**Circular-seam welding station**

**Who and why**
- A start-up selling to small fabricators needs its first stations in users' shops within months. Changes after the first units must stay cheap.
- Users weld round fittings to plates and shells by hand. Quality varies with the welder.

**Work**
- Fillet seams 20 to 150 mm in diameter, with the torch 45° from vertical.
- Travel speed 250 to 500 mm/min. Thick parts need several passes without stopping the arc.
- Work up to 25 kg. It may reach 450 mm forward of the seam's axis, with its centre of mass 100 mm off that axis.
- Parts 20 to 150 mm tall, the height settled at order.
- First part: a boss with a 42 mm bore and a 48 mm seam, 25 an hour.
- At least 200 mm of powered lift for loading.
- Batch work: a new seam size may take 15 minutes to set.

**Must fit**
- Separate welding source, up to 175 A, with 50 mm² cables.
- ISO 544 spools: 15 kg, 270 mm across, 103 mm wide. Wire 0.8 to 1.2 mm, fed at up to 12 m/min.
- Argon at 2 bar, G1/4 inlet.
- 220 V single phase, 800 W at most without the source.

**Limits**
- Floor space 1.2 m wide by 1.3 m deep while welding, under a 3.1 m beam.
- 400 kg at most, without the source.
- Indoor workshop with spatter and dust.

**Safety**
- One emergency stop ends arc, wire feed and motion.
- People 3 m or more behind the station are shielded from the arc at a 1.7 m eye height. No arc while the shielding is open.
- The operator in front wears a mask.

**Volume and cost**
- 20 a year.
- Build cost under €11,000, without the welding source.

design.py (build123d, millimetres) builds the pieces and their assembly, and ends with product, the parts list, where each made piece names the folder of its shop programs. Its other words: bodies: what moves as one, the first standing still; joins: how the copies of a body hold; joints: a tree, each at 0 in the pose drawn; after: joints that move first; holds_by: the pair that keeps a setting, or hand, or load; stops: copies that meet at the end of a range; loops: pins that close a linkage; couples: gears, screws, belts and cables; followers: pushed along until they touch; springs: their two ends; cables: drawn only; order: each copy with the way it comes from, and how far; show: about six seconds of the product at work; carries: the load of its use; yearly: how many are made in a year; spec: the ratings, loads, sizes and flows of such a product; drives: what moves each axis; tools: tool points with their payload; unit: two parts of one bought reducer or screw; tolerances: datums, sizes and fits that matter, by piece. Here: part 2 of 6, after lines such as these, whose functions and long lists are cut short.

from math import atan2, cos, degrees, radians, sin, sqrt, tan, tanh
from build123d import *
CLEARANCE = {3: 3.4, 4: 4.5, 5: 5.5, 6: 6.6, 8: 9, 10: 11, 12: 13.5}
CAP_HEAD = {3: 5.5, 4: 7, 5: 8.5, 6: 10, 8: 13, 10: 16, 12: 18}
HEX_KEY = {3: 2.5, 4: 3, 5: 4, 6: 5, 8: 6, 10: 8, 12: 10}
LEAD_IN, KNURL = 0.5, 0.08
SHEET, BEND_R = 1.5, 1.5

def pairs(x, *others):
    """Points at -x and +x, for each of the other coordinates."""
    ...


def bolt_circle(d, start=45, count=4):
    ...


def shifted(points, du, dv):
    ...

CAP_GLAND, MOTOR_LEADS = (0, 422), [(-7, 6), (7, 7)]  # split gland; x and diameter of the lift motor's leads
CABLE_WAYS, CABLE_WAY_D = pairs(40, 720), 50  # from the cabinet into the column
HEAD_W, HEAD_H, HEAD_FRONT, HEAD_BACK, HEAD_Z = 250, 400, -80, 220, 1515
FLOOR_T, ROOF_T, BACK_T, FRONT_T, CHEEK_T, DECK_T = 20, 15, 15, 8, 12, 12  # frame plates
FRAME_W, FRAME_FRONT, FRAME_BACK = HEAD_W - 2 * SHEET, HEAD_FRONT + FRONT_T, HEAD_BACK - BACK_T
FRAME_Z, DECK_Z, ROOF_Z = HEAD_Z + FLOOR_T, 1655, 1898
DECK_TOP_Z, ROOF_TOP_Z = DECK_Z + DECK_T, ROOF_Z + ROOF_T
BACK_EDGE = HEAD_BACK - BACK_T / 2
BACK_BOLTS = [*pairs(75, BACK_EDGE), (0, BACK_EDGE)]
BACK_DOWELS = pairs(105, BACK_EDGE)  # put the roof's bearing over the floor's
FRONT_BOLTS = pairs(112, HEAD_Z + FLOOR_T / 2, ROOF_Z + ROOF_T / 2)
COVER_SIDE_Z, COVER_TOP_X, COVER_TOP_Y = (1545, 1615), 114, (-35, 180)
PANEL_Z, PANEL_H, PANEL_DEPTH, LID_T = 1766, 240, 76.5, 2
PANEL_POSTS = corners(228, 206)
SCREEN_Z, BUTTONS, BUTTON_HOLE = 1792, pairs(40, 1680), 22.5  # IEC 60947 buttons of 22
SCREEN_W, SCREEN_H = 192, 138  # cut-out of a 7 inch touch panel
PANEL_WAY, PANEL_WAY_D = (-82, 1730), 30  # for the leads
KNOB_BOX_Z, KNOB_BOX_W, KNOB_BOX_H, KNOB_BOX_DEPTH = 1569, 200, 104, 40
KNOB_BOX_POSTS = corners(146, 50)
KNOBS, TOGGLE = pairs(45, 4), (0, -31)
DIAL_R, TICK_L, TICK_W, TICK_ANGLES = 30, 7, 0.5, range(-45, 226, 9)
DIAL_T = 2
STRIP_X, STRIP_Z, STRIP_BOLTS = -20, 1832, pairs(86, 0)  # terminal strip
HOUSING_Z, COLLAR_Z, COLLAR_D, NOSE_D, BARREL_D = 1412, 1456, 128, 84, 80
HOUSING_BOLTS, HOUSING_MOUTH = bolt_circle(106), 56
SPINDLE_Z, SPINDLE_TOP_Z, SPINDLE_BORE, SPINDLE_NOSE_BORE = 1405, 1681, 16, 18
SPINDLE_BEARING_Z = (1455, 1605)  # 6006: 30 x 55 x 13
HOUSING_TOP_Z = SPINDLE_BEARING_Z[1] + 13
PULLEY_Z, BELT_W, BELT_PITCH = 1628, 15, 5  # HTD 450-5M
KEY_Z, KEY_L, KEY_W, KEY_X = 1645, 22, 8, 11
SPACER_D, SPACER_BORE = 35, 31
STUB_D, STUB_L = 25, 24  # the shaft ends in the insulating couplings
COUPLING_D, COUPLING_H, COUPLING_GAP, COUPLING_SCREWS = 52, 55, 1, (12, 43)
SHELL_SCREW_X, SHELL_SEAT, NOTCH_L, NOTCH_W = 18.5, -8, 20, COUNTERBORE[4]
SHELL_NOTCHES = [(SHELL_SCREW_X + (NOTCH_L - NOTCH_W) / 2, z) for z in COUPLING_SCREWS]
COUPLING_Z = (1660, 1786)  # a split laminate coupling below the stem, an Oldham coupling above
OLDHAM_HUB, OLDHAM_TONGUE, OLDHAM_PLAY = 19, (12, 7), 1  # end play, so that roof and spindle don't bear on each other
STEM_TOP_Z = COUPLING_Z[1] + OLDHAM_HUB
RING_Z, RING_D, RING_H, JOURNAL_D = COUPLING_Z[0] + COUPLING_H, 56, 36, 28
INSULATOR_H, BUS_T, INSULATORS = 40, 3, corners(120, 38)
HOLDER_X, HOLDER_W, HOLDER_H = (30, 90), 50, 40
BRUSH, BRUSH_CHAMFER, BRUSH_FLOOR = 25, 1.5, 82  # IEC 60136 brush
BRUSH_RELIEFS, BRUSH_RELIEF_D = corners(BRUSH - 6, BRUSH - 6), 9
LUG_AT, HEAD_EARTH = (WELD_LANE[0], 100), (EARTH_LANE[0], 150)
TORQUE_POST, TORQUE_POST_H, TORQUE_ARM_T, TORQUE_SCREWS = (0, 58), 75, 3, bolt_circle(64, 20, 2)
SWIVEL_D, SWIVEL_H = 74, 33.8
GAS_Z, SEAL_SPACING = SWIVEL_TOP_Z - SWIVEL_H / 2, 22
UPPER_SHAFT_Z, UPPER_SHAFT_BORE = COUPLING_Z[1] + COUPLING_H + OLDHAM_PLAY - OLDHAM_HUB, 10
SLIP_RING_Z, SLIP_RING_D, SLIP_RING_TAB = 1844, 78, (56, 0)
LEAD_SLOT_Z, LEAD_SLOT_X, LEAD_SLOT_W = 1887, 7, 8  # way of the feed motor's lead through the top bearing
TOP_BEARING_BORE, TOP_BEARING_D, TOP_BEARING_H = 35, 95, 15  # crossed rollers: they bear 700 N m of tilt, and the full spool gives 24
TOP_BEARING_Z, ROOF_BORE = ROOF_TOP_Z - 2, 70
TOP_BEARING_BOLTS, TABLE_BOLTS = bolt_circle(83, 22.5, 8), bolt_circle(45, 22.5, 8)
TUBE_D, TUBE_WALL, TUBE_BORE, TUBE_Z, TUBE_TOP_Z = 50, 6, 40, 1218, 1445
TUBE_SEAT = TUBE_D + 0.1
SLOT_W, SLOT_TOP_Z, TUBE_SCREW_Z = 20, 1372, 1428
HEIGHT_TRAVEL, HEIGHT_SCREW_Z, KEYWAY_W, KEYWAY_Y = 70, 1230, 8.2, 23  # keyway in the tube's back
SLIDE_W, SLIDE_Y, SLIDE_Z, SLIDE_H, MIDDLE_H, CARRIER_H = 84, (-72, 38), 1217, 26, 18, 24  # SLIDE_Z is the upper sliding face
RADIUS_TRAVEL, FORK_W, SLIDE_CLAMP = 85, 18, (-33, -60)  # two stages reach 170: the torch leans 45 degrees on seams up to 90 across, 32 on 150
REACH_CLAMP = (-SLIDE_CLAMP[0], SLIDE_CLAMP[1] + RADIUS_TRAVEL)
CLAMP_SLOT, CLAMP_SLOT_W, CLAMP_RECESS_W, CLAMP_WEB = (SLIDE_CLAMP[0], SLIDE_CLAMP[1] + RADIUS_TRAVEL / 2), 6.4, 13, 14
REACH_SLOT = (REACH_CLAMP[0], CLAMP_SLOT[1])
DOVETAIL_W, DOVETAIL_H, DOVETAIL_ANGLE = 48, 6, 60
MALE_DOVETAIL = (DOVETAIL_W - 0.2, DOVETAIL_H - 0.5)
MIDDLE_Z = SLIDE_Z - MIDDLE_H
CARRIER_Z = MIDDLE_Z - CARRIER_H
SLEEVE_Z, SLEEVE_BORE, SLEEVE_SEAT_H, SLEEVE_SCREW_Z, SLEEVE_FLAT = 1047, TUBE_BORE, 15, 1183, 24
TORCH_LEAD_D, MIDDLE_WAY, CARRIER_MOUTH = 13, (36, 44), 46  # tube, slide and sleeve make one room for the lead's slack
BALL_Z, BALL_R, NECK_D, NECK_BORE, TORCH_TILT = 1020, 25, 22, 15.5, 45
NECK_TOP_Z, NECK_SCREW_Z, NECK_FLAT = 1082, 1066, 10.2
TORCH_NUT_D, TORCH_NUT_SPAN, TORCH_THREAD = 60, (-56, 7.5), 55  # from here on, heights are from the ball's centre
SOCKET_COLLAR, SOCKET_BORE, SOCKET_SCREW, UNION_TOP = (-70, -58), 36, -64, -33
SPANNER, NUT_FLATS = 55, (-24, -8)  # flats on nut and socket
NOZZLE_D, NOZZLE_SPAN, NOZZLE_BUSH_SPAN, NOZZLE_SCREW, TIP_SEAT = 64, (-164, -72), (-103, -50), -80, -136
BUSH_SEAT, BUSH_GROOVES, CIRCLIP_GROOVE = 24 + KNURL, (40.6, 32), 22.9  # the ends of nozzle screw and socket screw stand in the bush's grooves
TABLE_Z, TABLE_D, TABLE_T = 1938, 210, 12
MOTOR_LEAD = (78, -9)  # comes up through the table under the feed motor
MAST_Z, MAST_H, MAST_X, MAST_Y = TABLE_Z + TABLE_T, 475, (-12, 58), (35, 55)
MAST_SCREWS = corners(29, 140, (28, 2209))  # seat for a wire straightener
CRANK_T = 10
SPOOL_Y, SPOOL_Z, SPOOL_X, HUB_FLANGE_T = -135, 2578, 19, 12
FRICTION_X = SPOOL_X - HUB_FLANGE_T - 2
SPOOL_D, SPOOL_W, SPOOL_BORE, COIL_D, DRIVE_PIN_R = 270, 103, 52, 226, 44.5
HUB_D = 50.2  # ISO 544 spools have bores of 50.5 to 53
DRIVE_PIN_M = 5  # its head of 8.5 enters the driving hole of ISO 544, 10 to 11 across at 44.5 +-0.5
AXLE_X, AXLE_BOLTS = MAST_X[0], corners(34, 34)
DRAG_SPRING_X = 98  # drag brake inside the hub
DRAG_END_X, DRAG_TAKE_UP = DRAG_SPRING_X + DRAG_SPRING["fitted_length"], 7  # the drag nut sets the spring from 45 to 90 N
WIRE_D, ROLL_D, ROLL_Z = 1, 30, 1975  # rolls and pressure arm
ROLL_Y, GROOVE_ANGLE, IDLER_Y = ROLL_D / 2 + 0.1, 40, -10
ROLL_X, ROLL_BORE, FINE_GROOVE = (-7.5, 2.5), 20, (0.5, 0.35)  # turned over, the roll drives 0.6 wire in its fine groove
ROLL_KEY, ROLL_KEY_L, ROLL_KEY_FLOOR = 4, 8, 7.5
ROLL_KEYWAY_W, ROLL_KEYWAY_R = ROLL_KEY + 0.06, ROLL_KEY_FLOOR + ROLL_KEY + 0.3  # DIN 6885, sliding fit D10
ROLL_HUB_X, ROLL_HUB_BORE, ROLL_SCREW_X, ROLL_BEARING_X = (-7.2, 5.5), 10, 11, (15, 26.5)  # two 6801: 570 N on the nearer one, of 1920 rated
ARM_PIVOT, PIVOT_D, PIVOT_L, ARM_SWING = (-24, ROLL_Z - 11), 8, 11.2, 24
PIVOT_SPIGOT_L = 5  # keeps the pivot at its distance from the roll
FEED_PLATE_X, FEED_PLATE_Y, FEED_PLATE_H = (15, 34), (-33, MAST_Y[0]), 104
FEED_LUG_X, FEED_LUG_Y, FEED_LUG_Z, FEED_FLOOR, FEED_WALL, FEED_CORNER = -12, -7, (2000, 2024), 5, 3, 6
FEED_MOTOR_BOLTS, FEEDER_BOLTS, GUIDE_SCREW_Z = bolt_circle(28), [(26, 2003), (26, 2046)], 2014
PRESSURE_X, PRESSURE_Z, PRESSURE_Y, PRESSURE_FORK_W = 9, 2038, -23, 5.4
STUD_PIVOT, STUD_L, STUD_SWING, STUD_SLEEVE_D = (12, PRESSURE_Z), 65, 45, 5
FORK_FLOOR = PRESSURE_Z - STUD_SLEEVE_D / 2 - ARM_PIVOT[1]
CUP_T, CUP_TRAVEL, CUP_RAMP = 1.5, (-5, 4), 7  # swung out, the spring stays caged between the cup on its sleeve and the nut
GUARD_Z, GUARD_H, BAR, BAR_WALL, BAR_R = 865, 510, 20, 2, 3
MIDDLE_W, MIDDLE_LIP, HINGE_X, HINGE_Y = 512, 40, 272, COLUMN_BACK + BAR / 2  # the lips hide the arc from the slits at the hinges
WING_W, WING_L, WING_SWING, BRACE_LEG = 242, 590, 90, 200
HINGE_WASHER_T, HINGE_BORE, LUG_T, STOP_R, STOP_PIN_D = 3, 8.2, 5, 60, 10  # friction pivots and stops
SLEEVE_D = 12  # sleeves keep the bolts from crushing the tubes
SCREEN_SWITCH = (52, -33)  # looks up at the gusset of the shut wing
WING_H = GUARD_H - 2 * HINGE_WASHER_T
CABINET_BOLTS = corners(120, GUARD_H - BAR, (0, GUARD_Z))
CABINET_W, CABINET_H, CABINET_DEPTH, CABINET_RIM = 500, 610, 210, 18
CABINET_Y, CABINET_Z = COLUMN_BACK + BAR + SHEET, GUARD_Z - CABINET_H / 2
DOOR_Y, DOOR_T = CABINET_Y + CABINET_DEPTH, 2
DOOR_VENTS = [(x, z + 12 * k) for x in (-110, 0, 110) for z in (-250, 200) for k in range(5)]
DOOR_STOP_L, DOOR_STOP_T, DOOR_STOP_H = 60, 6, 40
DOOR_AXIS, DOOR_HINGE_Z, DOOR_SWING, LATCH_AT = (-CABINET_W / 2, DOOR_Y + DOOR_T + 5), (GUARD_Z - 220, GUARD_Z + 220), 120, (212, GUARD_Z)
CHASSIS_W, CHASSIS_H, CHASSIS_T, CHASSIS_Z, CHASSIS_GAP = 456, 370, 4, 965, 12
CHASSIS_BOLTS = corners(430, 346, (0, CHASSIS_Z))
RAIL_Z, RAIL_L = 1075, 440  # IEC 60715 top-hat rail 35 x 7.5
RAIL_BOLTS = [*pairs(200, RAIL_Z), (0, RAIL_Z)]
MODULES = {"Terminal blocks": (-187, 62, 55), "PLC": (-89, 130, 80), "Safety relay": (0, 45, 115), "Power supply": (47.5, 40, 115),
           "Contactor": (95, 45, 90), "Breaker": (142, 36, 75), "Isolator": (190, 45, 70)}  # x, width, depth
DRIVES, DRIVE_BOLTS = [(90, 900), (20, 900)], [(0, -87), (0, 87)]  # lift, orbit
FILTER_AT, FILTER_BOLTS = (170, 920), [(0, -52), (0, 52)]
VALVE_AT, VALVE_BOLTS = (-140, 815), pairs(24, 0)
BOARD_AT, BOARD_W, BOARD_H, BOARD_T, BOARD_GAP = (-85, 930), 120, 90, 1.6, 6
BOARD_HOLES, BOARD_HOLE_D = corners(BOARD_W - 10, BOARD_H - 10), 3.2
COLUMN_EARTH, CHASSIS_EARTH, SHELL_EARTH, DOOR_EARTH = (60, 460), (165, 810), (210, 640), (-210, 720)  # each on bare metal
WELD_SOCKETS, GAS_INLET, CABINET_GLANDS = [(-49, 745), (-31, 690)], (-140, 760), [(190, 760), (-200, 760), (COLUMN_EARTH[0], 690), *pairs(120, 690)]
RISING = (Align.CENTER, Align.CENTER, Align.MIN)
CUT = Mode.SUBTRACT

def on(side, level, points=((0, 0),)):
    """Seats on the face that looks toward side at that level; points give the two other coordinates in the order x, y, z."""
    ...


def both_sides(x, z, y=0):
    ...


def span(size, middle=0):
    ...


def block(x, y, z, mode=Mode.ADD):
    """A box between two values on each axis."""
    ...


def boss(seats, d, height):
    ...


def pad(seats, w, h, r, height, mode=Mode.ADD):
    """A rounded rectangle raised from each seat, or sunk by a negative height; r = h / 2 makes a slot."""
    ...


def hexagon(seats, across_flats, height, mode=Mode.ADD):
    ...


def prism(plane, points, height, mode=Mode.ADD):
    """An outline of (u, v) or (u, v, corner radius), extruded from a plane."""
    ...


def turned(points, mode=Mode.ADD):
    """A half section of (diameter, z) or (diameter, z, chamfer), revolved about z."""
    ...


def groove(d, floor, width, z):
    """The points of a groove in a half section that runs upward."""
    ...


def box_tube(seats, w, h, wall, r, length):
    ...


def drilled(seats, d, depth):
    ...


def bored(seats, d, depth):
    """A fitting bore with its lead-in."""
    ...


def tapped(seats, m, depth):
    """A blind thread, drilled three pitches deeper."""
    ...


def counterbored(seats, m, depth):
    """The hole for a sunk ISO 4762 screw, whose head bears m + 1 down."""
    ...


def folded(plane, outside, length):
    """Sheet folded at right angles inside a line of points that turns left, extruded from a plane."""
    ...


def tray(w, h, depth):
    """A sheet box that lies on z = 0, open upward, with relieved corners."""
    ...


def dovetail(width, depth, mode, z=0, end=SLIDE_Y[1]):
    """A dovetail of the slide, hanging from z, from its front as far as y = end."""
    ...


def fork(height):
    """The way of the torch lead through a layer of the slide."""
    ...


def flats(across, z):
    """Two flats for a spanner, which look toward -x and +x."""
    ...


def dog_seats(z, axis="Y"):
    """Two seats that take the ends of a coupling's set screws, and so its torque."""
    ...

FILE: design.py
def make_head_roof():
    with BuildPart() as p:
        block(span(FRAME_W - 4), (FRAME_FRONT, HEAD_BACK), (0, ROOF_T))
        bored(on("+Z", ROOF_T), TOP_BEARING_D, ROOF_TOP_Z - TOP_BEARING_Z)  # H7
        drilled(on("+Z", ROOF_T), ROOF_BORE, ROOF_T)
        drilled(on("+Z", ROOF_T, BACK_DOWELS), 6, ROOF_T)  # H7
        counterbored(on("+Z", ROOF_T, BACK_BOLTS), 6, ROOF_T)
        drilled(on("+Z", ROOF_T, TOP_BEARING_BOLTS), 4, ROOF_T)  # M4
        drilled(on("+Z", ROOF_T, [SLIP_RING_TAB, *pairs(COVER_TOP_X, *COVER_TOP_Y)]), 4, ROOF_T)  # M4
        tapped(on("-Y", FRAME_FRONT, shifted(FRONT_BOLTS[2:], 0, -ROOF_Z)), 5, 11)
    return p.part


def make_head_front():
    def front(points, z=0):
        return on("-Y", 0, shifted(points, 0, z - HEAD_Z))

    with BuildPart() as p:
        pad(on("+Y", 0, [(0, HEAD_H / 2)]), HEAD_W, HEAD_H, 3, FRONT_T)
        drilled(front(FRONT_BOLTS), CLEARANCE[5], FRONT_T)
        drilled(front(PANEL_POSTS, PANEL_Z) + front(shifted(STRIP_BOLTS, STRIP_X, STRIP_Z)), 4, FRONT_T)  # M4
        drilled(front(KNOB_BOX_POSTS, KNOB_BOX_Z), CLEARANCE[4], FRONT_T)
        drilled(front([PANEL_WAY]), PANEL_WAY_D, FRONT_T)
        drilled(front([*KNOBS, TOGGLE], KNOB_BOX_Z), 14, FRONT_T)
    return p.part


COVER_TOP = ROOF_TOP_Z + SHEET - HEAD_Z


def side_cover(edge):
    """The right side of the head, folded over the roof as far as x = edge."""
    folded(Plane.XZ.offset(-HEAD_BACK), [(HEAD_W / 2, 0), (HEAD_W / 2, COVER_TOP), (edge, COVER_TOP)], HEAD_BACK - FRAME_FRONT - 0.5)
    drilled(on("+Z", COVER_TOP, [(COVER_TOP_X, y) for y in COVER_TOP_Y]), 5, SHEET)
    drilled(on("+X", HEAD_W / 2, [(BACK_EDGE, z - HEAD_Z) for z in COVER_SIDE_Z]), 5, SHEET)


def make_right_cover():
    with BuildPart() as p:
        side_cover(0)
        drilled(on("+Z", COVER_TOP), TOP_BEARING_D + 3, SHEET)
    return p.part


def make_left_cover():
    with BuildPart() as p:
        side_cover(COVER_TOP_X - 7)
        mirror(about=Plane.YZ, mode=Mode.REPLACE)
    return p.part


def make_panel_box():
    with BuildPart() as p:
        tray(HEAD_W - 4, PANEL_H, PANEL_DEPTH)
        drilled(on("-Z", 0, PANEL_POSTS), CLEARANCE[4], SHEET)
        drilled(on("-Z", 0, shifted([PANEL_WAY], 0, -PANEL_Z)), PANEL_WAY_D + 4, SHEET)
    return p.part


def make_panel_lid():
    with BuildPart() as p:
        pad(on("+Y", 0), HEAD_W, PANEL_H + 2, 4, LID_T)
        pad(on("+Y", 0, [(0, SCREEN_Z - PANEL_Z)]), SCREEN_W, SCREEN_H, 1, LID_T, CUT)
        drilled(on("-Y", 0, shifted(BUTTONS, 0, -PANEL_Z)), BUTTON_HOLE, LID_T)
        drilled(on("-Y", 0, PANEL_POSTS), CLEARANCE[4], LID_T)
    return p.part


def make_knob_box():
    """Fitted open side back, so that its y runs down."""
    with BuildPart() as p:
        tray(KNOB_BOX_W, KNOB_BOX_H, KNOB_BOX_DEPTH)
        drilled(on("-Z", 0, KNOB_BOX_POSTS), 7.1, SHEET)
        drilled(on("-Z", 0, [(x, -z) for x, z in KNOBS]), 10, SHEET)
        drilled(on("-Z", 0, [(TOGGLE[0], -TOGGLE[1])]), 12.3, SHEET)
    return p.part


def make_dial_plate():
    with BuildPart() as p:
        pad(on("+Y", 0), 174, 96, 16, DIAL_T)
        drilled(on("-Y", 0, KNOBS), 10, DIAL_T)
        drilled(on("-Y", 0, [TOGGLE]), 12.3, DIAL_T)
        with BuildSketch(*on("-Y", 0, KNOBS)):
            with Locations(*[Rot(0, 0, a) * Pos(DIAL_R - TICK_L / 2, 0) for a in TICK_ANGLES]):
                Rectangle(TICK_L, TICK_W)
        extrude(amount=-0.3, mode=CUT)
    return p.part


# ================================================================ spindle
def make_spindle_housing():
    """The spindle hangs in the upper bearing, which is pressed in first; the lower one slides in its seat and stays 0.5 off the shoulder."""
    collar, under, top = COLLAR_Z - HOUSING_Z, HEAD_Z - HOUSING_Z, HOUSING_TOP_Z - HOUSING_Z
    lower, upper = SPINDLE_BEARING_Z[0] + 13.5 - HOUSING_Z, SPINDLE_BEARING_Z[1] - HOUSING_Z
    pilot, seat, sliding = BARREL_D - 0.04, 54.98, 55.02  # 6006, N7 and G7
    with BuildPart() as p:
        turned([(HOUSING_MOUTH, 0, LEAD_IN), (NOSE_D - 4, 0, 3), (NOSE_D - 4, 22), (NOSE_D + 4, 22, 2), (NOSE_D + 4, collar), (COLLAR_D, collar, 3), (COLLAR_D, under, 1),
                (pilot, under), (pilot, under + FLOOR_T + 2, 1), (72, under + FLOOR_T + 2), (72, top, 1),
                (seat, top, LEAD_IN), (seat, upper), (49, upper), (49, lower), (sliding, lower), (sliding, lower - 15), (HOUSING_MOUTH, lower - 17)])
        tapped(on("+Z", under, HOUSING_BOLTS), 6, 13)
        drilled(on("+Y", NOSE_D / 2, [(0, TUBE_SCREW_Z - HOUSING_Z)]), 10, 20)  # way to the tube's screws
    return p.part


def make_spindle():
    nose, lower, nut, pulley, stub, top = (z - SPINDLE_Z for z in (TUBE_TOP_Z, SPINDLE_BEARING_Z[0], HOUSING_TOP_Z, PULLEY_Z, COUPLING_Z[0], SPINDLE_TOP_Z))
    fit = TUBE_BORE - 0.04
    with BuildPart() as p:
        turned([(SPINDLE_BORE, top / 2), (SPINDLE_NOSE_BORE, top / 2), (SPINDLE_NOSE_BORE, 30), (30, 0),
                (fit, 0, 1), (fit, nose), (48, nose, LEAD_IN), (48, nose + 6, LEAD_IN), (36, nose + 6), (36, lower),
                (30.01, lower), (30.01, lower + 14), (29.6, lower + 15), (29.6, nut - 16), (30, nut - 15),  # k6, relieved, then js6 under the locknut
                (30, nut - 2), (27.6, nut - 2), (27.6, nut + 1.15), (30, nut + 1.15), (30, pulley, 0.5),  # M30 x 1.5
                (27.97, pulley), (27.97, stub, LEAD_IN), (STUB_D - 0.04, stub), (STUB_D - 0.04, top, 1), (SPINDLE_BORE, top)])
        pad(on("+X", KEY_X, [(0, KEY_Z - SPINDLE_Z)]), KEY_W, KEY_L, KEY_W / 2, 5, CUT)
        dog_seats(stub + COUPLING_SCREWS[0])
        seats = [(0, TUBE_SCREW_Z - SPINDLE_Z)]
        drilled(on("+X", 20, seats) + on("-X", -20, seats), 5, 14)  # M5
    return p.part


def make_bearing_spacer():
    length = SPINDLE_BEARING_Z[1] - SPINDLE_BEARING_Z[0] - 13
    with BuildPart() as p:
        turned([(SPACER_BORE, 0), (SPACER_D, 0, 0.3), (SPACER_D, length, 0.3), (SPACER_BORE, length)])
    return p.part


def make_spatter_ring():
    with BuildPart() as p:
        turned([(TUBE_D + 0.6, 0), (HOUSING_MOUTH + 0.07, 0), (HOUSING_MOUTH + 0.07, 8, LEAD_IN), (TUBE_D + 0.6, 8)])
    return p.part


def make_torch_tube():
    """The torch lead swings out through the slot when the slide is drawn out; the bore takes its slack when the slide is home."""
    length, slot, relief = TUBE_TOP_Z - TUBE_Z, SLOT_TOP_Z - TUBE_Z, TUBE_BORE + 0.4
    with BuildPart() as p:
        turned([(relief, 0, LEAD_IN), (TUBE_D, 0, LEAD_IN), (TUBE_D, length, LEAD_IN), (TUBE_BORE, length, LEAD_IN), (TUBE_BORE, length / 2), (relief, length / 2)])
        pad(on("-Y", -10), SLOT_W, 2 * slot, SLOT_W / 2, TUBE_D / 2, CUT)
        pad(on("+Y", KEYWAY_Y, [(0, HEIGHT_SCREW_Z + HEIGHT_TRAVEL / 2 - TUBE_Z)]), KEYWAY_W, HEIGHT_TRAVEL + KEYWAY_W, KEYWAY_W / 2, TUBE_WALL, CUT)
        sunk = both_sides(TUBE_D / 2, TUBE_SCREW_Z - TUBE_Z)
        drilled(sunk, CLEARANCE[5], 8)
        drilled(sunk, 10, 3)
    return p.part


def make_coupling_shell():
    """Half of the split coupling that keeps the welding current out of the spindle. With it off, a spanner reaches the torch lead's nipple;
    with lead and liner drawn out, the belt passes between spindle and stem."""
    deep, rim, split = STUB_L + 1, -COUPLING_D / 2, -COUPLING_GAP / 2
    left, middle, right = ([(x, z) for z in COUPLING_SCREWS] for x in (-SHELL_SCREW_X, 0, SHELL_SCREW_X))
    with BuildPart() as p:
        turned([(STUB_D, 0, LEAD_IN), (COUPLING_D, 0, 1), (COUPLING_D, COUPLING_H, 1), (STUB_D, COUPLING_H, LEAD_IN),
                (STUB_D, COUPLING_H - deep), (18, COUPLING_H - deep), (18, deep), (STUB_D, deep)])
        block(span(COUPLING_D + 2), (split, COUPLING_D), (0, COUPLING_H), CUT)
        drilled(on("-Y", rim, middle), 6, -rim)  # M6
        drilled(on("-Y", rim, left), 4, -rim)  # M4
        drilled(on("-Y", rim, right), CLEARANCE[4], -rim)
        pad(on("-Y", SHELL_SEAT, SHELL_NOTCHES), NOTCH_L, NOTCH_W, NOTCH_W / 2, -rim, CUT)
    return p.part


def make_current_stem():
    """Takes current at its ring and gas at its journal, and hands both to the torch lead."""
    stub, journal, shoulder, top = STUB_D - 0.04, JOURNAL_D - 0.08, COUPLING_Z[1] - RING_Z, STEM_TOP_Z - RING_Z
    with BuildPart() as p:
        turned([(0, -STUB_L), (stub, -STUB_L, 1), (stub, 0), (RING_D, 0, LEAD_IN), (RING_D, RING_H, LEAD_IN), (journal, RING_H),
                (journal, shoulder, 0.8), (stub, shoulder), (stub, top, 1), (0, top)])
        drilled(on("-Z", -STUB_L), 12, 15)  # M12 x 1
        drilled(on("-Z", -STUB_L), 11, 90)
        drilled(on("+Z", top), 10, 11)  # M10 x 1 for the liner guide's fitting
        drilled(on("+Z", top), 9, 30)
        drilled(on("-Y", -JOURNAL_D / 2, [(0, GAS_Z - RING_Z)]), 4.5, 12)
        dog_seats(COUPLING_SCREWS[1] - COUPLING_H)
        dog_seats(shoulder + COUPLING_SCREWS[0])
    return p.part


def make_gas_swivel():
    low, high = span(SWIVEL_H)
    step = high - TORQUE_ARM_T
    with BuildPart() as p:
        turned([(JOURNAL_D, low, LEAD_IN), (SWIVEL_D - 16, low), (SWIVEL_D - 16, low + 3), (SWIVEL_D, low + 3, 1), (SWIVEL_D, step, 1),
                (COUPLING_D, step), (COUPLING_D, high), (JOURNAL_D, high, LEAD_IN)])
        for z, width in ((-SEAL_SPACING / 2, 3.15), (0, 6), (SEAL_SPACING / 2, 3.15)):  # O-ring, gas gallery, O-ring
            drilled(on("+Z", z + width / 2), 32, width)
        drilled(on("-X", -SWIVEL_D / 2), 10, 11)  # M10 x 1
        drilled(on("-X", -SWIVEL_D / 2), 9, 26)
        tapped(on("+Z", step, TORQUE_SCREWS), 4, 9)
    return p.part


def make_torque_arm():
    """Its fork lets the swivel float on the stem; of plastic, so that no welding current passes the seals."""
    with BuildPart() as p:
        boss(on("+Z", 0), SWIVEL_D, TORQUE_ARM_T)
        pad(on("+Z", 0, shifted([TORQUE_POST], 0, -12)), 30, 40, 4, TORQUE_ARM_T)
        pad(on("+Z", 0, shifted([TORQUE_POST], 0, 8)), 8.6, 27, 4.3, TORQUE_ARM_T, CUT)
        drilled(on("-Z", 0), COUPLING_D + 2, TORQUE_ARM_T)
        drilled(on("-Z", 0, TORQUE_SCREWS), CLEARANCE[4], TORQUE_ARM_T)
    return p.part


def make_bus_plate():
    with BuildPart() as p:
        prism(Plane.XY, [(-94, -30, 4), (-36, -30, 4), (-36, 40, 20), (36, 40, 20), (36, -30, 4), (90, -30, 4), (90, 74, 20),
                         (-62, 74, 6), (-62, 113, 4), (-94, 113, 4)], BUS_T)
        drilled(on("-Z", 0, INSULATORS), CLEARANCE[6], BUS_T)
        drilled(on("-Z", 0, [LUG_AT]), CLEARANCE[8], BUS_T)
        drilled(on("-Z", 0, [TORQUE_POST]), CLEARANCE[4], BUS_T)
    return p.part


def make_brush_holder():
    with BuildPart() as p:
        block(HOLDER_X, span(HOLDER_W), span(HOLDER_H))
        block((0, BRUSH_FLOOR), span(BRUSH), span(BRUSH), CUT)
        drilled(on("-X", 0, BRUSH_RELIEFS), BRUSH_RELIEF_D, BRUSH_FLOOR)
        drilled(on("+X", HOLDER_X[1]), 8.5, 10)
        drilled(on("+Z", HOLDER_H / 2, INSULATORS[1::2]), CLEARANCE[6], HOLDER_H)
    return p.part


def make_upper_shaft():
    """Turns the table; its flange is clamped between table and top bearing."""
    foot, bearing, flange = (z - UPPER_SHAFT_Z for z in (TOP_BEARING_Z + 3, TOP_BEARING_Z + TOP_BEARING_H, TABLE_Z))
    stub, pilot = STUB_D - 0.04, TOP_BEARING_BORE - 0.01
    with BuildPart() as p:
        turned([(UPPER_SHAFT_BORE, 56), (14, 55.3), (14, 0), (stub, 0, 1), (stub, foot), (pilot, foot, LEAD_IN), (pilot, bearing),
                (58, bearing, LEAD_IN), (58, flange, LEAD_IN), (stub, flange), (stub, flange + 8, LEAD_IN), (UPPER_SHAFT_BORE, flange + 8)])
        drilled(on("+Z", flange, TABLE_BOLTS), CLEARANCE[4], flange - bearing)
        pad(on("+X", LEAD_SLOT_X, [(0, flange)]), LEAD_SLOT_W, 2 * (TABLE_Z - LEAD_SLOT_Z), LEAD_SLOT_W / 2, STUB_D, CUT)
        dog_seats(OLDHAM_HUB - COUPLING_SCREWS[0], "X")
    return p.part


# ================================================================ slide and torch
def make_slide_body():
    """The ends of the slot for the reach screw stop the middle slide."""
    with BuildPart() as p:
        block(span(SLIDE_W), SLIDE_Y, (0, SLIDE_H))
        dovetail(*MALE_DOVETAIL, Mode.ADD, end=-TUBE_D / 2 - 1)
        bored(on("+Z", SLIDE_H), TUBE_SEAT, SLIDE_H)
        fork(SLIDE_H)
        pad(on("+Z", 0, [REACH_SLOT]), CLAMP_SLOT_W, RADIUS_TRAVEL + CLAMP_SLOT_W, CLAMP_SLOT_W / 2, SLIDE_H, CUT)
        drilled(on("+Y", SLIDE_Y[1], [(0, HEIGHT_SCREW_Z - SLIDE_Z)]), 8, SLIDE_Y[1])  # M8
    return p.part


def make_middle_slide():
    with BuildPart() as p:
        block(span(SLIDE_W), SLIDE_Y, (0, MIDDLE_H))
        dovetail(*MALE_DOVETAIL, Mode.ADD)
        dovetail(DOVETAIL_W, DOVETAIL_H, CUT, MIDDLE_H)
        fork(MIDDLE_H)
        pad(on("+Z", -DOVETAIL_H), *MIDDLE_WAY, MIDDLE_WAY[0] / 2, MIDDLE_H + DOVETAIL_H, CUT)
        drilled(on("-Z", 0, [SLIDE_CLAMP, REACH_CLAMP]), 6, MIDDLE_H)  # M6
    return p.part


def make_carrier():
    """The ends of the slot for the clamp screw are the slide's stops."""
    with BuildPart() as p:
        block(span(SLIDE_W), SLIDE_Y, (-CARRIER_H, 0))
        dovetail(DOVETAIL_W, DOVETAIL_H, CUT)
        bored(on("-Z", -CARRIER_H), TUBE_D, SLEEVE_SEAT_H)
        drilled(on("-Z", -CARRIER_H), CARRIER_MOUTH, CARRIER_H - DOVETAIL_H)
        for level, width in ((0, CLAMP_SLOT_W), (-CLAMP_WEB, CLAMP_RECESS_W)):
            pad(on("-Z", level, [CLAMP_SLOT]), width, RADIUS_TRAVEL + width, width / 2, CARRIER_H, CUT)
        drilled(on("+X", SLIDE_W / 2, [(0, SLEEVE_SCREW_Z - MIDDLE_Z)]), 8, 28)  # M8
    return p.part


def make_torch_sleeve():
    """Holds the lowest turn of the lead's slack. Its end bears on the carrier's shoulder; the set screw takes 1 N m."""
    top, neck, fit = CARRIER_Z + SLEEVE_SEAT_H - SLEEVE_Z, NECK_TOP_Z - SLEEVE_Z, TUBE_D - 0.06
    with BuildPart() as p:
        turned([(NECK_D, 0, LEAD_IN), (fit, 0, 4), (fit, top, LEAD_IN), (SLEEVE_BORE, top, 1), (SLEEVE_BORE, neck), (NECK_D, neck)])
        block((SLEEVE_FLAT, TUBE_D), span(TUBE_D), span(8.4, SLEEVE_SCREW_Z - SLEEVE_Z), CUT)
        drilled(on("+X", TUBE_D / 2, [(0, NECK_SCREW_Z - SLEEVE_Z)]), 6, TUBE_D / 2)  # M6
    return p.part


def make_torch_ball():
    """The insulated torch lead runs through it and bends in its flare, so the ball joint is not live."""
    neck, top = NECK_D - 0.06, NECK_TOP_Z - BALL_Z
    with BuildPart() as p:
        Sphere(BALL_R)
        turned([(0, 0), (neck, 0), (neck, top, LEAD_IN), (0, top)])
        turned([(0, top), (NECK_BORE, top), (NECK_BORE, 10), (23, 0), (42, -11), (60, -11), (60, -BALL_R - 1), (0, -BALL_R - 1)], CUT)
        block((NECK_FLAT, NECK_D), span(NECK_D), span(6.4, NECK_SCREW_Z - BALL_Z), CUT)
    return p.part


def make_torch_nut():
    """Draws the socket up against the ball, and so locks the torch angle: 25 N m between two spanners."""
    (low, high), m, bore = TORCH_NUT_SPAN, TORCH_THREAD, TORCH_THREAD - 4
    with BuildPart() as p:
        turned([(m, low, LEAD_IN), (TORCH_NUT_D, low, LEAD_IN), (TORCH_NUT_D, high, 4), (0, high), (0, 1.6), (bore, 1.6), (bore, low + 22),
                (m + 0.6, low + 22), (m + 0.6, low + 18), (m, low + 18)])  # M55 x 1.5
        Sphere(BALL_R + 0.02, mode=CUT)
        flats(SPANNER, NUT_FLATS)
    return p.part


def make_torch_socket():
    """The ball's seat; its collar stands out below the nut for the second spanner."""
    (low, collar), m, body = SOCKET_COLLAR, TORCH_THREAD, TORCH_THREAD - 4.2
    with BuildPart() as p:
        turned([(SOCKET_BORE, low, LEAD_IN), (TORCH_NUT_D, low, 1), (TORCH_NUT_D, collar), (m - 2.2, collar), (m - 2.2, collar + 4), (m, collar + 4),
                (m, collar + 17), (body, collar + 19), (body, -6), (32, -6), (32, -21), (30, -23), (30, UNION_TOP), (SOCKET_BORE, UNION_TOP)])  # M55 x 1.5
        Sphere(BALL_R + 0.02, mode=CUT)
        flats(SPANNER, SOCKET_COLLAR)
        drilled(on("+Y", TORCH_NUT_D / 2, [(0, SOCKET_SCREW)]), 6, TORCH_NUT_D / 2)  # M6
    return p.part


def make_lead_union():
    """Gas diffuser and tip holder, crimped on the torch lead: the contact tip is the torch's only screwed joint that carries current."""
    low, high = NOZZLE_BUSH_SPAN
    with BuildPart() as p:
        turned([(0, TIP_SEAT), (16, TIP_SEAT, 2), (16, low - 4), (24, low - 4, LEAD_IN), (24, low - 1.3), (CIRCLIP_GROOVE, low - 1.3), (CIRCLIP_GROOVE, low),
                (BUSH_SEAT, low), (BUSH_SEAT, high), (28, high), (28, high + 3), (16, high + 3), (16, UNION_TOP),
                (13, UNION_TOP), (13, high + 3), (8, high + 3), (8, TIP_SEAT + 13), (0, TIP_SEAT + 11.5)])
        drilled(on("-Z", TIP_SEAT), 6, 13)  # M6 contact tip
        with PolarLocations(0, 4):
            drilled(on("+X", 8, [(0, TIP_SEAT + 20)]), 2.5, 5)
    return p.part


def make_nozzle_bush():
    """Of PTFE, for the nozzle's heat. It parts the live union from nozzle and socket, and is shut in between the union's flange and a circlip."""
    (low, high), under, over, spigot = NOZZLE_BUSH_SPAN, NOZZLE_SPAN[1], SOCKET_COLLAR[0], SOCKET_BORE - 0.06
    with BuildPart() as p:
        turned([(24, low), (43.9, low, 1), *groove(43.9, BUSH_GROOVES[0], 6.5, NOZZLE_SCREW), (43.9, under), (54, under), (54, over), (spigot, over),
                *groove(spigot, BUSH_GROOVES[1], 6.2, SOCKET_SCREW), (spigot, high, 1), (24, high, LEAD_IN)])
    return p.part

def make_nozzle():
    (tip, top), seat = NOZZLE_SPAN, NOZZLE_BUSH_SPAN[0]
    with BuildPart() as p:
        turned([(14, tip), (17, tip), (48, tip + 34), (56, tip + 34), (NOZZLE_D, tip + 42), (NOZZLE_D, top - 30), (NOZZLE_D - 8, top - 30),
                (NOZZLE_D - 8, top - 18), (NOZZLE_D, top - 18), (NOZZLE_D, top, 2), (44, top, LEAD_IN), (44, seat), (36, seat), (36, tip + 36), (24, tip + 36), (24, tip + 16), (14, tip + 16)])
        drilled(on("-Y", -NOZZLE_D / 2, [(0, NOZZLE_SCREW)]), 6, 13)  # M6
    return p.part


# ================================================================ mast, feeder and spool holder
def make_turntable():
    with BuildPart() as p:
        boss(on("+Z", 0), TABLE_D, TABLE_T)
        drilled(on("-Z", 0), 25, TABLE_T)  # H7
        drilled(on("-Z", 0, TABLE_BOLTS), 4, TABLE_T)  # M4
        drilled(on("-Z", 0, shifted([MOTOR_LEAD], -4, 1)), 22, TABLE_T)
        drilled(on("-Z", 0, [(-60, 17)]), 30, TABLE_T)
    return p.part


def make_mast():
    with BuildPart() as p:
        block(MAST_X, MAST_Y, (0, MAST_H))
        drilled(on("-Y", MAST_Y[0], shifted(MAST_SCREWS, 0, -MAST_Z)), 8, 20)  # M8
        drilled(on("-Y", MAST_Y[0], shifted(FEEDER_BOLTS, 0, -MAST_Z)), CLEARANCE[5], 20)
    return p.part


def make_mast_crank():
    """Leans the spool forward, so that the wire leaves it above the spindle. Its origin is the spool's axis."""
    with BuildPart() as p:
        prism(Plane.YZ, [(-32, -30, 10), (130, -232, 4), (196, -232, 4), (210, -166, 4), (30, 30, 10), (-32, 30, 10)], CRANK_T)
        drilled(on("-X", 0, AXLE_BOLTS), CLEARANCE[8], CRANK_T)
        drilled(on("-X", 0), 16, CRANK_T)
    return p.part


def make_spool_axle():
    flange, end = FRICTION_X - AXLE_X, DRAG_END_X - DRAG_TAKE_UP - AXLE_X
    with BuildPart() as p:
        turned([(0, -5), (15.8, -5, LEAD_IN), (15.8, 0), (64, 0, 1), (64, flange, 1), (19.8, flange), (19.8, end, 1), (0, end)])
        drilled(on("-Z", 0, AXLE_BOLTS), 8, flange)  # M8
        tapped(on("+Z", end), 8, 17)
    return p.part


def make_spool_hub():
    """z = 0 is the face that the spool lies against."""
    seat, stop, end = DRAG_SPRING_X - 3 - SPOOL_X, DRAG_END_X - DRAG_TAKE_UP - 0.4 - SPOOL_X, SPOOL_W + 18
    with BuildPart() as p:
        turned([(20, -HUB_FLANGE_T, LEAD_IN), (108, -HUB_FLANGE_T, 1), (108, 0, 1), (HUB_D, 0), (HUB_D, SPOOL_W - 9), (48, SPOOL_W - 7),
                (48, end, 1.5), (36, end, LEAD_IN), (36, stop), (31, stop), (31, seat), (20, seat)])  # M48 x 2
        drilled(on("+Z", 0, [(0, -DRIVE_PIN_R)]), DRIVE_PIN_M, HUB_FLANGE_T)  # M5; the screw's head drives the spool
    return p.part


def make_hub_nut():
    with BuildPart() as p:
        turned([(48, 0, LEAD_IN), (78, 0, 1), (78, 16, 2), (48, 16, LEAD_IN)])  # M48 x 2
        drilled(on("+Z", 16, bolt_circle(63)), 6.5, 16)  # for a pin spanner
    return p.part


def make_feed_plate():
    """Of laminate: its floor and rear wall part the live wire and rolls from table and mast."""
    roll, (front, back), (face, rear) = (ROLL_Y, ROLL_Z - MAST_Z), FEED_PLATE_Y, FEED_PLATE_X
    (low, high), wall = (z - MAST_Z for z in FEED_LUG_Z), back - FEED_WALL
    with BuildPart() as p:
        block(FEED_PLATE_X, FEED_PLATE_Y, (0, FEED_PLATE_H))
        prism(Plane.YZ.offset(FEED_LUG_X), [(front, 0), (back, 0), (back, high), (FEED_LUG_Y, high), (FEED_LUG_Y, low), (wall, low, FEED_CORNER),
                                            (wall, FEED_FLOOR, FEED_CORNER), (front, FEED_FLOOR)], face - FEED_LUG_X)
        drilled(on("+X", rear, [roll]), 22, 2)  # the motor's pilot
        drilled(on("+X", rear, [roll]), 21, rear - ROLL_BEARING_X[1])  # H7
        drilled(on("-X", face, [roll]), 21, 5)  # H7
        drilled(on("-X", face, [roll]), 18, rear - face)
        drilled(on("-X", face, shifted(FEED_MOTOR_BOLTS, *roll)), CLEARANCE[3], rear - face)
        pivot = on("-X", face, shifted([ARM_PIVOT], 0, -MAST_Z))
        bored(pivot, PIVOT_D, PIVOT_SPIGOT_L + 0.5)  # H7
        drilled(pivot, CLEARANCE[5], rear - face)
        tapped(on("-X", face, shifted([STUD_PIVOT], 0, -MAST_Z)), 4, 10)
        drilled(on("+Z", high), 6, high - low)  # H7; with roll and inlet guide off and the arm open, the liner comes up through it
        drilled(on("-Z", 0), 6.2, FEED_FLOOR)
        drilled(on("-X", FEED_LUG_X, [(0, GUIDE_SCREW_Z - MAST_Z)]), 4, -FEED_LUG_X)  # M4
        tapped(on("+Y", back, shifted(FEEDER_BOLTS, 0, -MAST_Z)), 5, 17)
    return p.part


def make_pressure_arm():
    """Of laminate. With the stud swung up out of its fork, the thumb tab opens it until its heel meets the floor. Its origin is the pivot."""
    (y, z), front = ARM_PIVOT, PRESSURE_Y - ARM_PIVOT[0]
    top = PRESSURE_Z - z + 10
    with BuildPart() as p:
        prism(Plane.YZ.offset(-5), [(-8, -7, 2), (7, -7, 5), (21, 7, 4), (21, 15, 4), (12, 24, 4), (12, top, 2), (front + CUP_RAMP, top, 2), (front, top - CUP_RAMP, 2),
                                    (front, 58, 4), (-12, 58, 2), (-12, 52, 2), (front, 50, 4), (front, 16, 4), (-8, 8, 4)], 10)
        drilled(on("-X", -5), PIVOT_D, 10)  # H7
        drilled(on("-X", -5, [(IDLER_Y - y, ROLL_Z - z)]), 6, 10)  # M6
        pad(on("+Y", front, [(0, top)]), PRESSURE_FORK_W, 2 * (top - FORK_FLOOR), PRESSURE_FORK_W / 2, 12, CUT)
    return p.part


def make_pivot_bush():
    """Spigoted into the feed plate and bolted tight through it; the pressure arm swings on it."""
    with BuildPart() as p:
        turned([(5.3, -PIVOT_SPIGOT_L), (PIVOT_D - 0.02, -PIVOT_SPIGOT_L, 0.3), (PIVOT_D - 0.02, 0), (14, 0), (14, 1),
                (PIVOT_D - 0.04, 1), (PIVOT_D - 0.04, PIVOT_L, 0.3), (5.3, PIVOT_L)])
    return p.part


def make_roll_shaft():
    """Carries the roll in bearings of its own; the motor's shaft only turns it. z = 0 is the wire."""
    (nose, collar), shoulder, end = ROLL_HUB_X, ROLL_BEARING_X[0], ROLL_BEARING_X[1] + 5
    seat = ROLL_HUB_BORE + KNURL
    with BuildPart() as p:
        turned([(0, nose), (seat, nose, LEAD_IN), (seat, collar), (18, collar, LEAD_IN), (18, shoulder - 1, 0.3), (14.5, shoulder - 1), (14.5, shoulder),
                (12.01, shoulder), (12.01, end, 0.3), (0, end)])  # k6
        drilled(on("+Z", end), 8, 23)  # H7
        drilled(on("+Z", end), 7.8, 23.5)
        drilled(on("-Z", nose), 5, 11)  # M5
        drilled(on("-Z", nose), 4.2, 16)
        drilled(on("+Y", 9, [(0, ROLL_SCREW_X)]), 4, 9)  # M4
    return p.part


def make_roll_hub():
    """Of laminate, so that shaft and motor are not live."""
    (nose, end), fit = ROLL_HUB_X, ROLL_BORE - 0.05
    with BuildPart() as p:
        turned([(ROLL_HUB_BORE, nose), (fit, nose, LEAD_IN), (fit, ROLL_X[1]), (22.2, ROLL_X[1]), (22.2, end), (ROLL_HUB_BORE, end)])
        pad(on("+X", ROLL_KEY_FLOOR, [(0, sum(ROLL_X) / 2)]), ROLL_KEY, ROLL_KEY_L, ROLL_KEY / 2, ROLL_KEY, CUT)
    return p.part


def make_drive_roll():
    """z = 0 is the middle of the groove for 0.8 to 1.2 wire."""
    floor, (low, high), (fine_w, fine_h) = ROLL_D - WIRE_D / 2 / tan(radians(GROOVE_ANGLE / 2)), ROLL_X, FINE_GROOVE
    with BuildPart() as p:
        turned([(ROLL_BORE, low), (ROLL_D, low, LEAD_IN), *groove(ROLL_D, ROLL_D - 2 * fine_h, fine_w, low + high),
                (ROLL_D, -WIRE_D / 2), (floor, -WIRE_D / 4), (floor, WIRE_D / 4), (ROLL_D, WIRE_D / 2), (ROLL_D, high, LEAD_IN), (ROLL_BORE, high)])
        block((0, ROLL_KEYWAY_R), span(ROLL_KEYWAY_W), ROLL_X, CUT)
    return p.part


# ================================================================ screens
def make_middle_rail():
    """Fits between the bends of the middle sheet."""
    length = MIDDLE_W - 2 * (SHEET + BEND_R)
    with BuildPart() as p:
        box_tube(on("+X", -length / 2), BAR, BAR, BAR_WALL, BAR_R, length)
        drilled(on("+Y", BAR / 2, [(x, 0) for x, _ in CABINET_BOLTS[:2]]), SLEEVE_D, BAR)
    return p.part


def make_rail_sleeve():
    return make_ring(CLEARANCE[8], SLEEVE_D, BAR)


def make_middle_sheet():
    x = MIDDLE_W / 2
    with BuildPart() as p:
        folded(Plane.XY.offset(-GUARD_H / 2), [(x, -MIDDLE_LIP), (x, SHEET), (-x, SHEET), (-x, -MIDDLE_LIP)], GUARD_H)
        drilled(on("-Y", 0, shifted(CABINET_BOLTS, 0, -GUARD_Z)), CLEARANCE[8], SHEET)
        drilled(on("-Y", 0, shifted(CABLE_WAYS, 0, -GUARD_Z)), CABLE_WAY_D + 2, SHEET)
    return p.part


def make_hinge_lug():
    with BuildPart() as p:
        prism(Plane.XY, [(-76, -10, 2), (11, -10, 8), (11, 10, 8), (-76, 10, 2)], LUG_T)
        drilled(on("-Z", 0), HINGE_BORE, LUG_T)
    return p.part


def make_stop_lug():
    """The lower lug of a hinge. The ends of its curved slot stop the wing."""
    rim = STOP_R + 12
    with BuildPart() as p:
        prism(Plane.XY, [(-76, -10, 2), (20, -10, 4), (44, -45, 4), (rim, -45, 4), (rim, rim, rim - 2), (-18, rim, 4), (-18, 10, 4), (-76, 10, 2)], LUG_T)
        drilled(on("-Z", 0), HINGE_BORE, LUG_T)
        drilled(on("-Z", 0, [SCREEN_SWITCH]), 12, LUG_T)  # M12 x 1
        with BuildSketch():
            with BuildLine(mode=Mode.PRIVATE) as way:
                CenterArc((0, 0), STOP_R, 0, WING_SWING)
            SlotArc(way.wire(), STOP_PIN_D + 0.6)
        extrude(amount=LUG_T, mode=CUT)
    return p.part


def make_hinge_rail():
    with BuildPart() as p:
        box_tube(on("+X", -BAR / 2), BAR, BAR, BAR_WALL, BAR_R, WING_W - BAR / 2)
        drilled(on("+Z", BAR / 2), SLEEVE_D, BAR)
        drilled(on("+Z", BAR / 2, [(STOP_R, 0)]), STOP_PIN_D, BAR)
    return p.part


def make_hinge_bush():
    """Its chamfers take the welds, which are dressed flush."""
    with BuildPart() as p:
        turned([(HINGE_BORE, 0), (SLEEVE_D, 0, 1), (SLEEVE_D, BAR, 1), (HINGE_BORE, BAR)])
    return p.part


def make_side_rail():
    with BuildPart() as p:
        box_tube(on("-Y", 0), BAR, BAR, BAR_WALL, BAR_R, WING_L - 1.5 * BAR)
    return p.part


def make_wing_post():
    with BuildPart() as p:
        box_tube(on("+Z", -WING_H / 2), BAR, BAR, BAR_WALL, BAR_R, WING_H)
    return p.part


def make_wing_brace():
    half = BRACE_LEG / sqrt(2)
    with BuildPart() as p:
        box_tube(on("+X", -half - 1), BAR, BAR, BAR_WALL, BAR_R, 2 * half + 2)
        prism(Plane.XY.offset(-BAR), [(-half - 1, -BAR / 2 - 1), (half + 1, -BAR / 2 - 1), (0, half - BAR / 2)], 2 * BAR, Mode.INTERSECT)
    return p.part


def make_wing_gusset():
    start, end = WING_W - BAR - BRACE_LEG, -BAR / 2 - BRACE_LEG
    with BuildPart() as p:
        prism(Plane.XY.offset(-SHEET / 2), [(start, BAR / 2, 1), (start, -BAR / 2, 2), (WING_W - BAR, end, 2), (WING_W, end, 1), (WING_W, BAR / 2, 2)], SHEET)
        drilled(on("+Z", SHEET / 2, [(STOP_R, 0)]), STOP_PIN_D + 1, SHEET)
    return p.part


def make_wing_sheet():
    with BuildPart() as p:
        folded(Plane.XY.offset(-WING_H / 2), [(WING_W + SHEET, -WING_L), (WING_W + SHEET, BAR / 2 + SHEET), (-BAR / 2, BAR / 2 + SHEET)], WING_H)
    return p.part


# ================================================================ cabinet
def make_cabinet_shell():
    x, rim = CABINET_W / 2, CABINET_W / 2 - CABINET_RIM
    with BuildPart() as p:
        folded(Plane.XY.offset(SHEET), [(-rim, CABINET_DEPTH), (-x, CABINET_DEPTH), (-x, 0), (x, 0), (x, CABINET_DEPTH), (rim, CABINET_DEPTH)], CABINET_H - 2 * SHEET)
        drilled(on("-Y", 0, shifted(CABINET_BOLTS, 0, -CABINET_Z)), CLEARANCE[8], SHEET)
        drilled(on("-Y", 0, shifted(CABLE_WAYS, 0, -CABINET_Z)), CABLE_WAY_D + 2, SHEET)
        drilled(on("-Y", 0, shifted(CHASSIS_BOLTS, 0, -CABINET_Z)), 8.7, SHEET)
        drilled(on("-Y", 0, shifted([SHELL_EARTH], 0, -CABINET_Z)), 5, SHEET)
    return p.part


def make_cabinet_top():
    with BuildPart() as p:
        pad(on("+Z", 0, [(0, CABINET_DEPTH / 2)]), CABINET_W, CABINET_DEPTH, BEND_R + SHEET, SHEET)
    return p.part


def make_cabinet_bottom():
    with BuildPart() as p:
        pad(on("+Z", 0, [(0, CABINET_DEPTH / 2)]), CABINET_W, CABINET_DEPTH, BEND_R + SHEET, SHEET)
        for points, d in ((WELD_SOCKETS, 24.5), ([GAS_INLET], 16.5), (CABINET_GLANDS, 16.5)):
            drilled(on("-Z", 0, shifted(points, 0, -CABINET_Y)), d, SHEET)
    return p.part


def make_door_stop():
    """Keeps the door from swinging on against the left wing: its slanting end meets the door's face. Its origin is on the hinge's axis."""
    swing, gap, tip = radians(DOOR_SWING), DOOR_AXIS[1] - DOOR_Y - DOOR_T, 1.5 - DOOR_STOP_T
    near, far = ((x * sin(swing) - gap) / cos(swing) for x in (0, tip))
    with BuildPart() as p:
        prism(Plane.XY.offset(-DOOR_STOP_H / 2), [(0, -DOOR_STOP_L), (0, near), (tip, far), (-DOOR_STOP_T, far), (-DOOR_STOP_T, -DOOR_STOP_L)], DOOR_STOP_H)
    return p.part


def make_cabinet_door():
    with BuildPart() as p:
        pad(on("+Y", 0), CABINET_W - 2, CABINET_H - 2, 3, DOOR_T)
        pad(on("+Y", 0, DOOR_VENTS), 80, 4, 2, DOOR_T, CUT)
        drilled(on("-Y", 0, shifted([LATCH_AT], 0, -GUARD_Z)), 22.5, DOOR_T)
        drilled(on("-Y", 0, [(MODULES["Isolator"][0], RAIL_Z - GUARD_Z)]), 41, DOOR_T)
        drilled(on("-Y", 0, shifted([DOOR_EARTH], 0, -GUARD_Z)), 5, DOOR_T)
    return p.part


UNIT_BOLTS = [*[hole for at in DRIVES for hole in shifted(DRIVE_BOLTS, *at)], *shifted(FILTER_BOLTS, *FILTER_AT), *shifted(VALVE_BOLTS, *VALVE_AT)]


def make_chassis():
    with BuildPart() as p:
        pad(on("-Y", 0), CHASSIS_W, CHASSIS_H, 4, CHASSIS_T)
        drilled(on("+Y", 0, shifted(CHASSIS_BOLTS, 0, -CHASSIS_Z)), CLEARANCE[6], CHASSIS_T)
        drilled(on("+Y", 0, shifted(RAIL_BOLTS + UNIT_BOLTS, 0, -CHASSIS_Z)), 4, CHASSIS_T)  # M4
        drilled(on("+Y", 0, shifted([CHASSIS_EARTH], 0, -CHASSIS_Z)), 5, CHASSIS_T)
        drilled(on("+Y", 0, shifted(BOARD_HOLES, BOARD_AT[0], BOARD_AT[1] - CHASSIS_Z)), 4.2, CHASSIS_T)
    return p.part


def make_feeder_board():
    """A controller holds the wire speed by the motor's encoder, through a bridge that limits the current, brakes and reverses; a switch works the gas valve."""
    with BuildPart() as p:
        Box(BOARD_W, BOARD_H, BOARD_T, align=RISING)
        drilled(on("-Z", 0, BOARD_HOLES), BOARD_HOLE_D, BOARD_T)
    return p.part


# ================================================================ standard parts
def make_screw(standard, m, length):
    tip = min(0.12 * m, 0.6)
    with BuildPart() as p:
        if standard == "ISO4762":
            turned([(0, -length), (m, -length, tip), (m, 0), (CAP_HEAD[m], 0), (CAP_HEAD[m], m, 0.09 * m), (0, m)])
            hexagon(on("+Z", m), HEX_KEY[m], -0.55 * m, CUT)
        elif standard == "ISO7380":
            head = 1.9 * m if m < 6 else 1.75 * m
            turned([(0, -length), (m, -length, tip), (m, 0), (head, 0), (head, 0.08 * m), (0.9 * head, 0.23 * m), (0.7 * head, 0.42 * m), (0.42 * head, 0.55 * m), (0, 0.55 * m)])
            hexagon(on("+Z", 0.55 * m), 0.6 * m, -0.33 * m, CUT)
        else:
            turned([(0, -length), (m, -length, tip), (m, 0), (0, 0)])
            hexagon(on("+Z", 0), m / 2, -0.39 * length, CUT)
    return p.part


def make_nut(m, across_flats, height, insert=0):
    with BuildPart() as p:
        hexagon(on("+Z", 0), across_flats, height)
        if insert:
            boss(on("+Z", height), across_flats - 1, insert)
        drilled(on("-Z", 0), m, height + insert)
    return p.part


def make_ring(bore, outside, height):
    """A washer, shim or buffer."""
    with BuildPart() as p:
        turned([(bore, 0), (outside, 0), (outside, height), (bore, height)])
    return p.part


def make_pin(d, length):
    with BuildPart() as p:
        turned([(0, 0), (d, 0, d / 10), (d, length, d / 10), (0, length)])
    return p.part


def make_key(w, h, length):
    """DIN 6885 A; its underside is x = 0."""
    with BuildPart() as p:
        pad(on("+X", 0), w, length, w / 2, h)
    return p.part


def make_o_ring(bore, cord):
    with BuildPart() as p:
        Torus((bore + cord) / 2, cord / 2)
    return p.part


def make_inner_ring(bore, outside, width):
    return make_ring(bore, bore + 0.32 * (outside - bore), width)


def make_outer_ring(bore, outside, width):
    """With the balls and seals."""
    inside = bore + 0.32 * (outside - bore) + 0.1
    with BuildPart() as p:
        turned([(inside, 0), (outside, 0, 0.3), (outside, width, 0.3), (inside, width)])
    return p.part


def make_locknut(m, outside, height):
    """With slots for a hook spanner."""
    with BuildPart() as p:
        turned([(m, 0), (outside - 8 if m > 20 else outside - 5, 0), (outside, 2), (outside, height), (m, height)])
        with PolarLocations(outside / 2, 4):
            Box(4, 4, height, align=RISING, mode=CUT)
    return p.part


def make_clinch_stud():
    with BuildPart() as p:
        turned([(0, 0), (5, 0), (5, 12, 0.6), (0, 12)])
    return p.part


def make_spacer_post(length):
    """Hexagon spacer, M4 male below and female above."""
    with BuildPart() as p:
        hexagon(on("+Z", 0), 7, length)
        boss(on("-Z", 0), 4, 8)
        drilled(on("+Z", length), 4, 10)
    return p.part


def make_gland():
    with BuildPart() as p:
        turned([(0, -8), (16, -8), (16, 0), (15.2, 0), (15.2, 5.5), (21.2, 5.5), (21.2, 19), (15.2, 25), (0, 25)])
        hexagon(on("+Z", 0), 19, 3.5)
        drilled(on("+Z", 25), 8.5, 33)
    return p.part


def make_split_gland():
    with BuildPart() as p:
        turned([(0, -10), (32, -10), (32, 0), (36, 0), (36, 22, 3), (0, 22)])
        hexagon(on("+Z", 0), 38, 6)
        for x, d in MOTOR_LEADS:
            drilled(on("+Z", 22, [(x, 0)]), d, 32)
    return p.part


def make_knurled_nut():
    with BuildPart() as p:
        turned([(4, 0), (8, 0), (8, 5.2), (16, 5.2), (16, 9.2), (4, 9.2)])
    return p.part


def make_clamp_screw():
    """M6 x 26 under a long collar and a knurled head."""
    with BuildPart() as p:
        turned([(0, -26), (6, -26, 0.6), (6, 0), (12, 0), (12, 12), (14, 12), (14, 28, 1), (0, 28)])
        hexagon(on("+Z", 28), 5, -4, CUT)
    return p.part


def make_reach_screw():
    with BuildPart() as p:
        turned([(0, -40), (6, -40, 0.6), (6, 0), (13.6, 0), (13.6, 1.2), (10, 1.2), (10, 6, 0.6), (0, 6)])
        hexagon(on("+Z", 6), 5, -3.3, CUT)
    return p.part


def make_thumb_screw():
    with BuildPart() as p:
        turned([(0, -10), (5, -10, 0.6), (5, 0), (26, 0), (26, 8, 1), (0, 8)])
        with PolarLocations(13.5, 16):
            Cylinder(1.5, 8, align=RISING, mode=CUT)
    return p.part


def make_shoulder_screw():
    """z = 0 is the end of its shoulder."""
    with BuildPart() as p:
        turned([(0, -8), (4, -8, 0.5), (4, 0), (4.98, 0), (4.98, 10), (9, 10), (9, 14, 0.4), (0, 14)])
        hexagon(on("+Z", 14), 2.5, -2.5, CUT)
    return p.part


def make_eye_bolt():
    with BuildPart() as p:
        boss(on("+X", -3), 10, 6)
        boss(on("-Y", 0), 4, STUD_L)
        drilled(on("-X", -3), 5.05, 6)
    return p.part
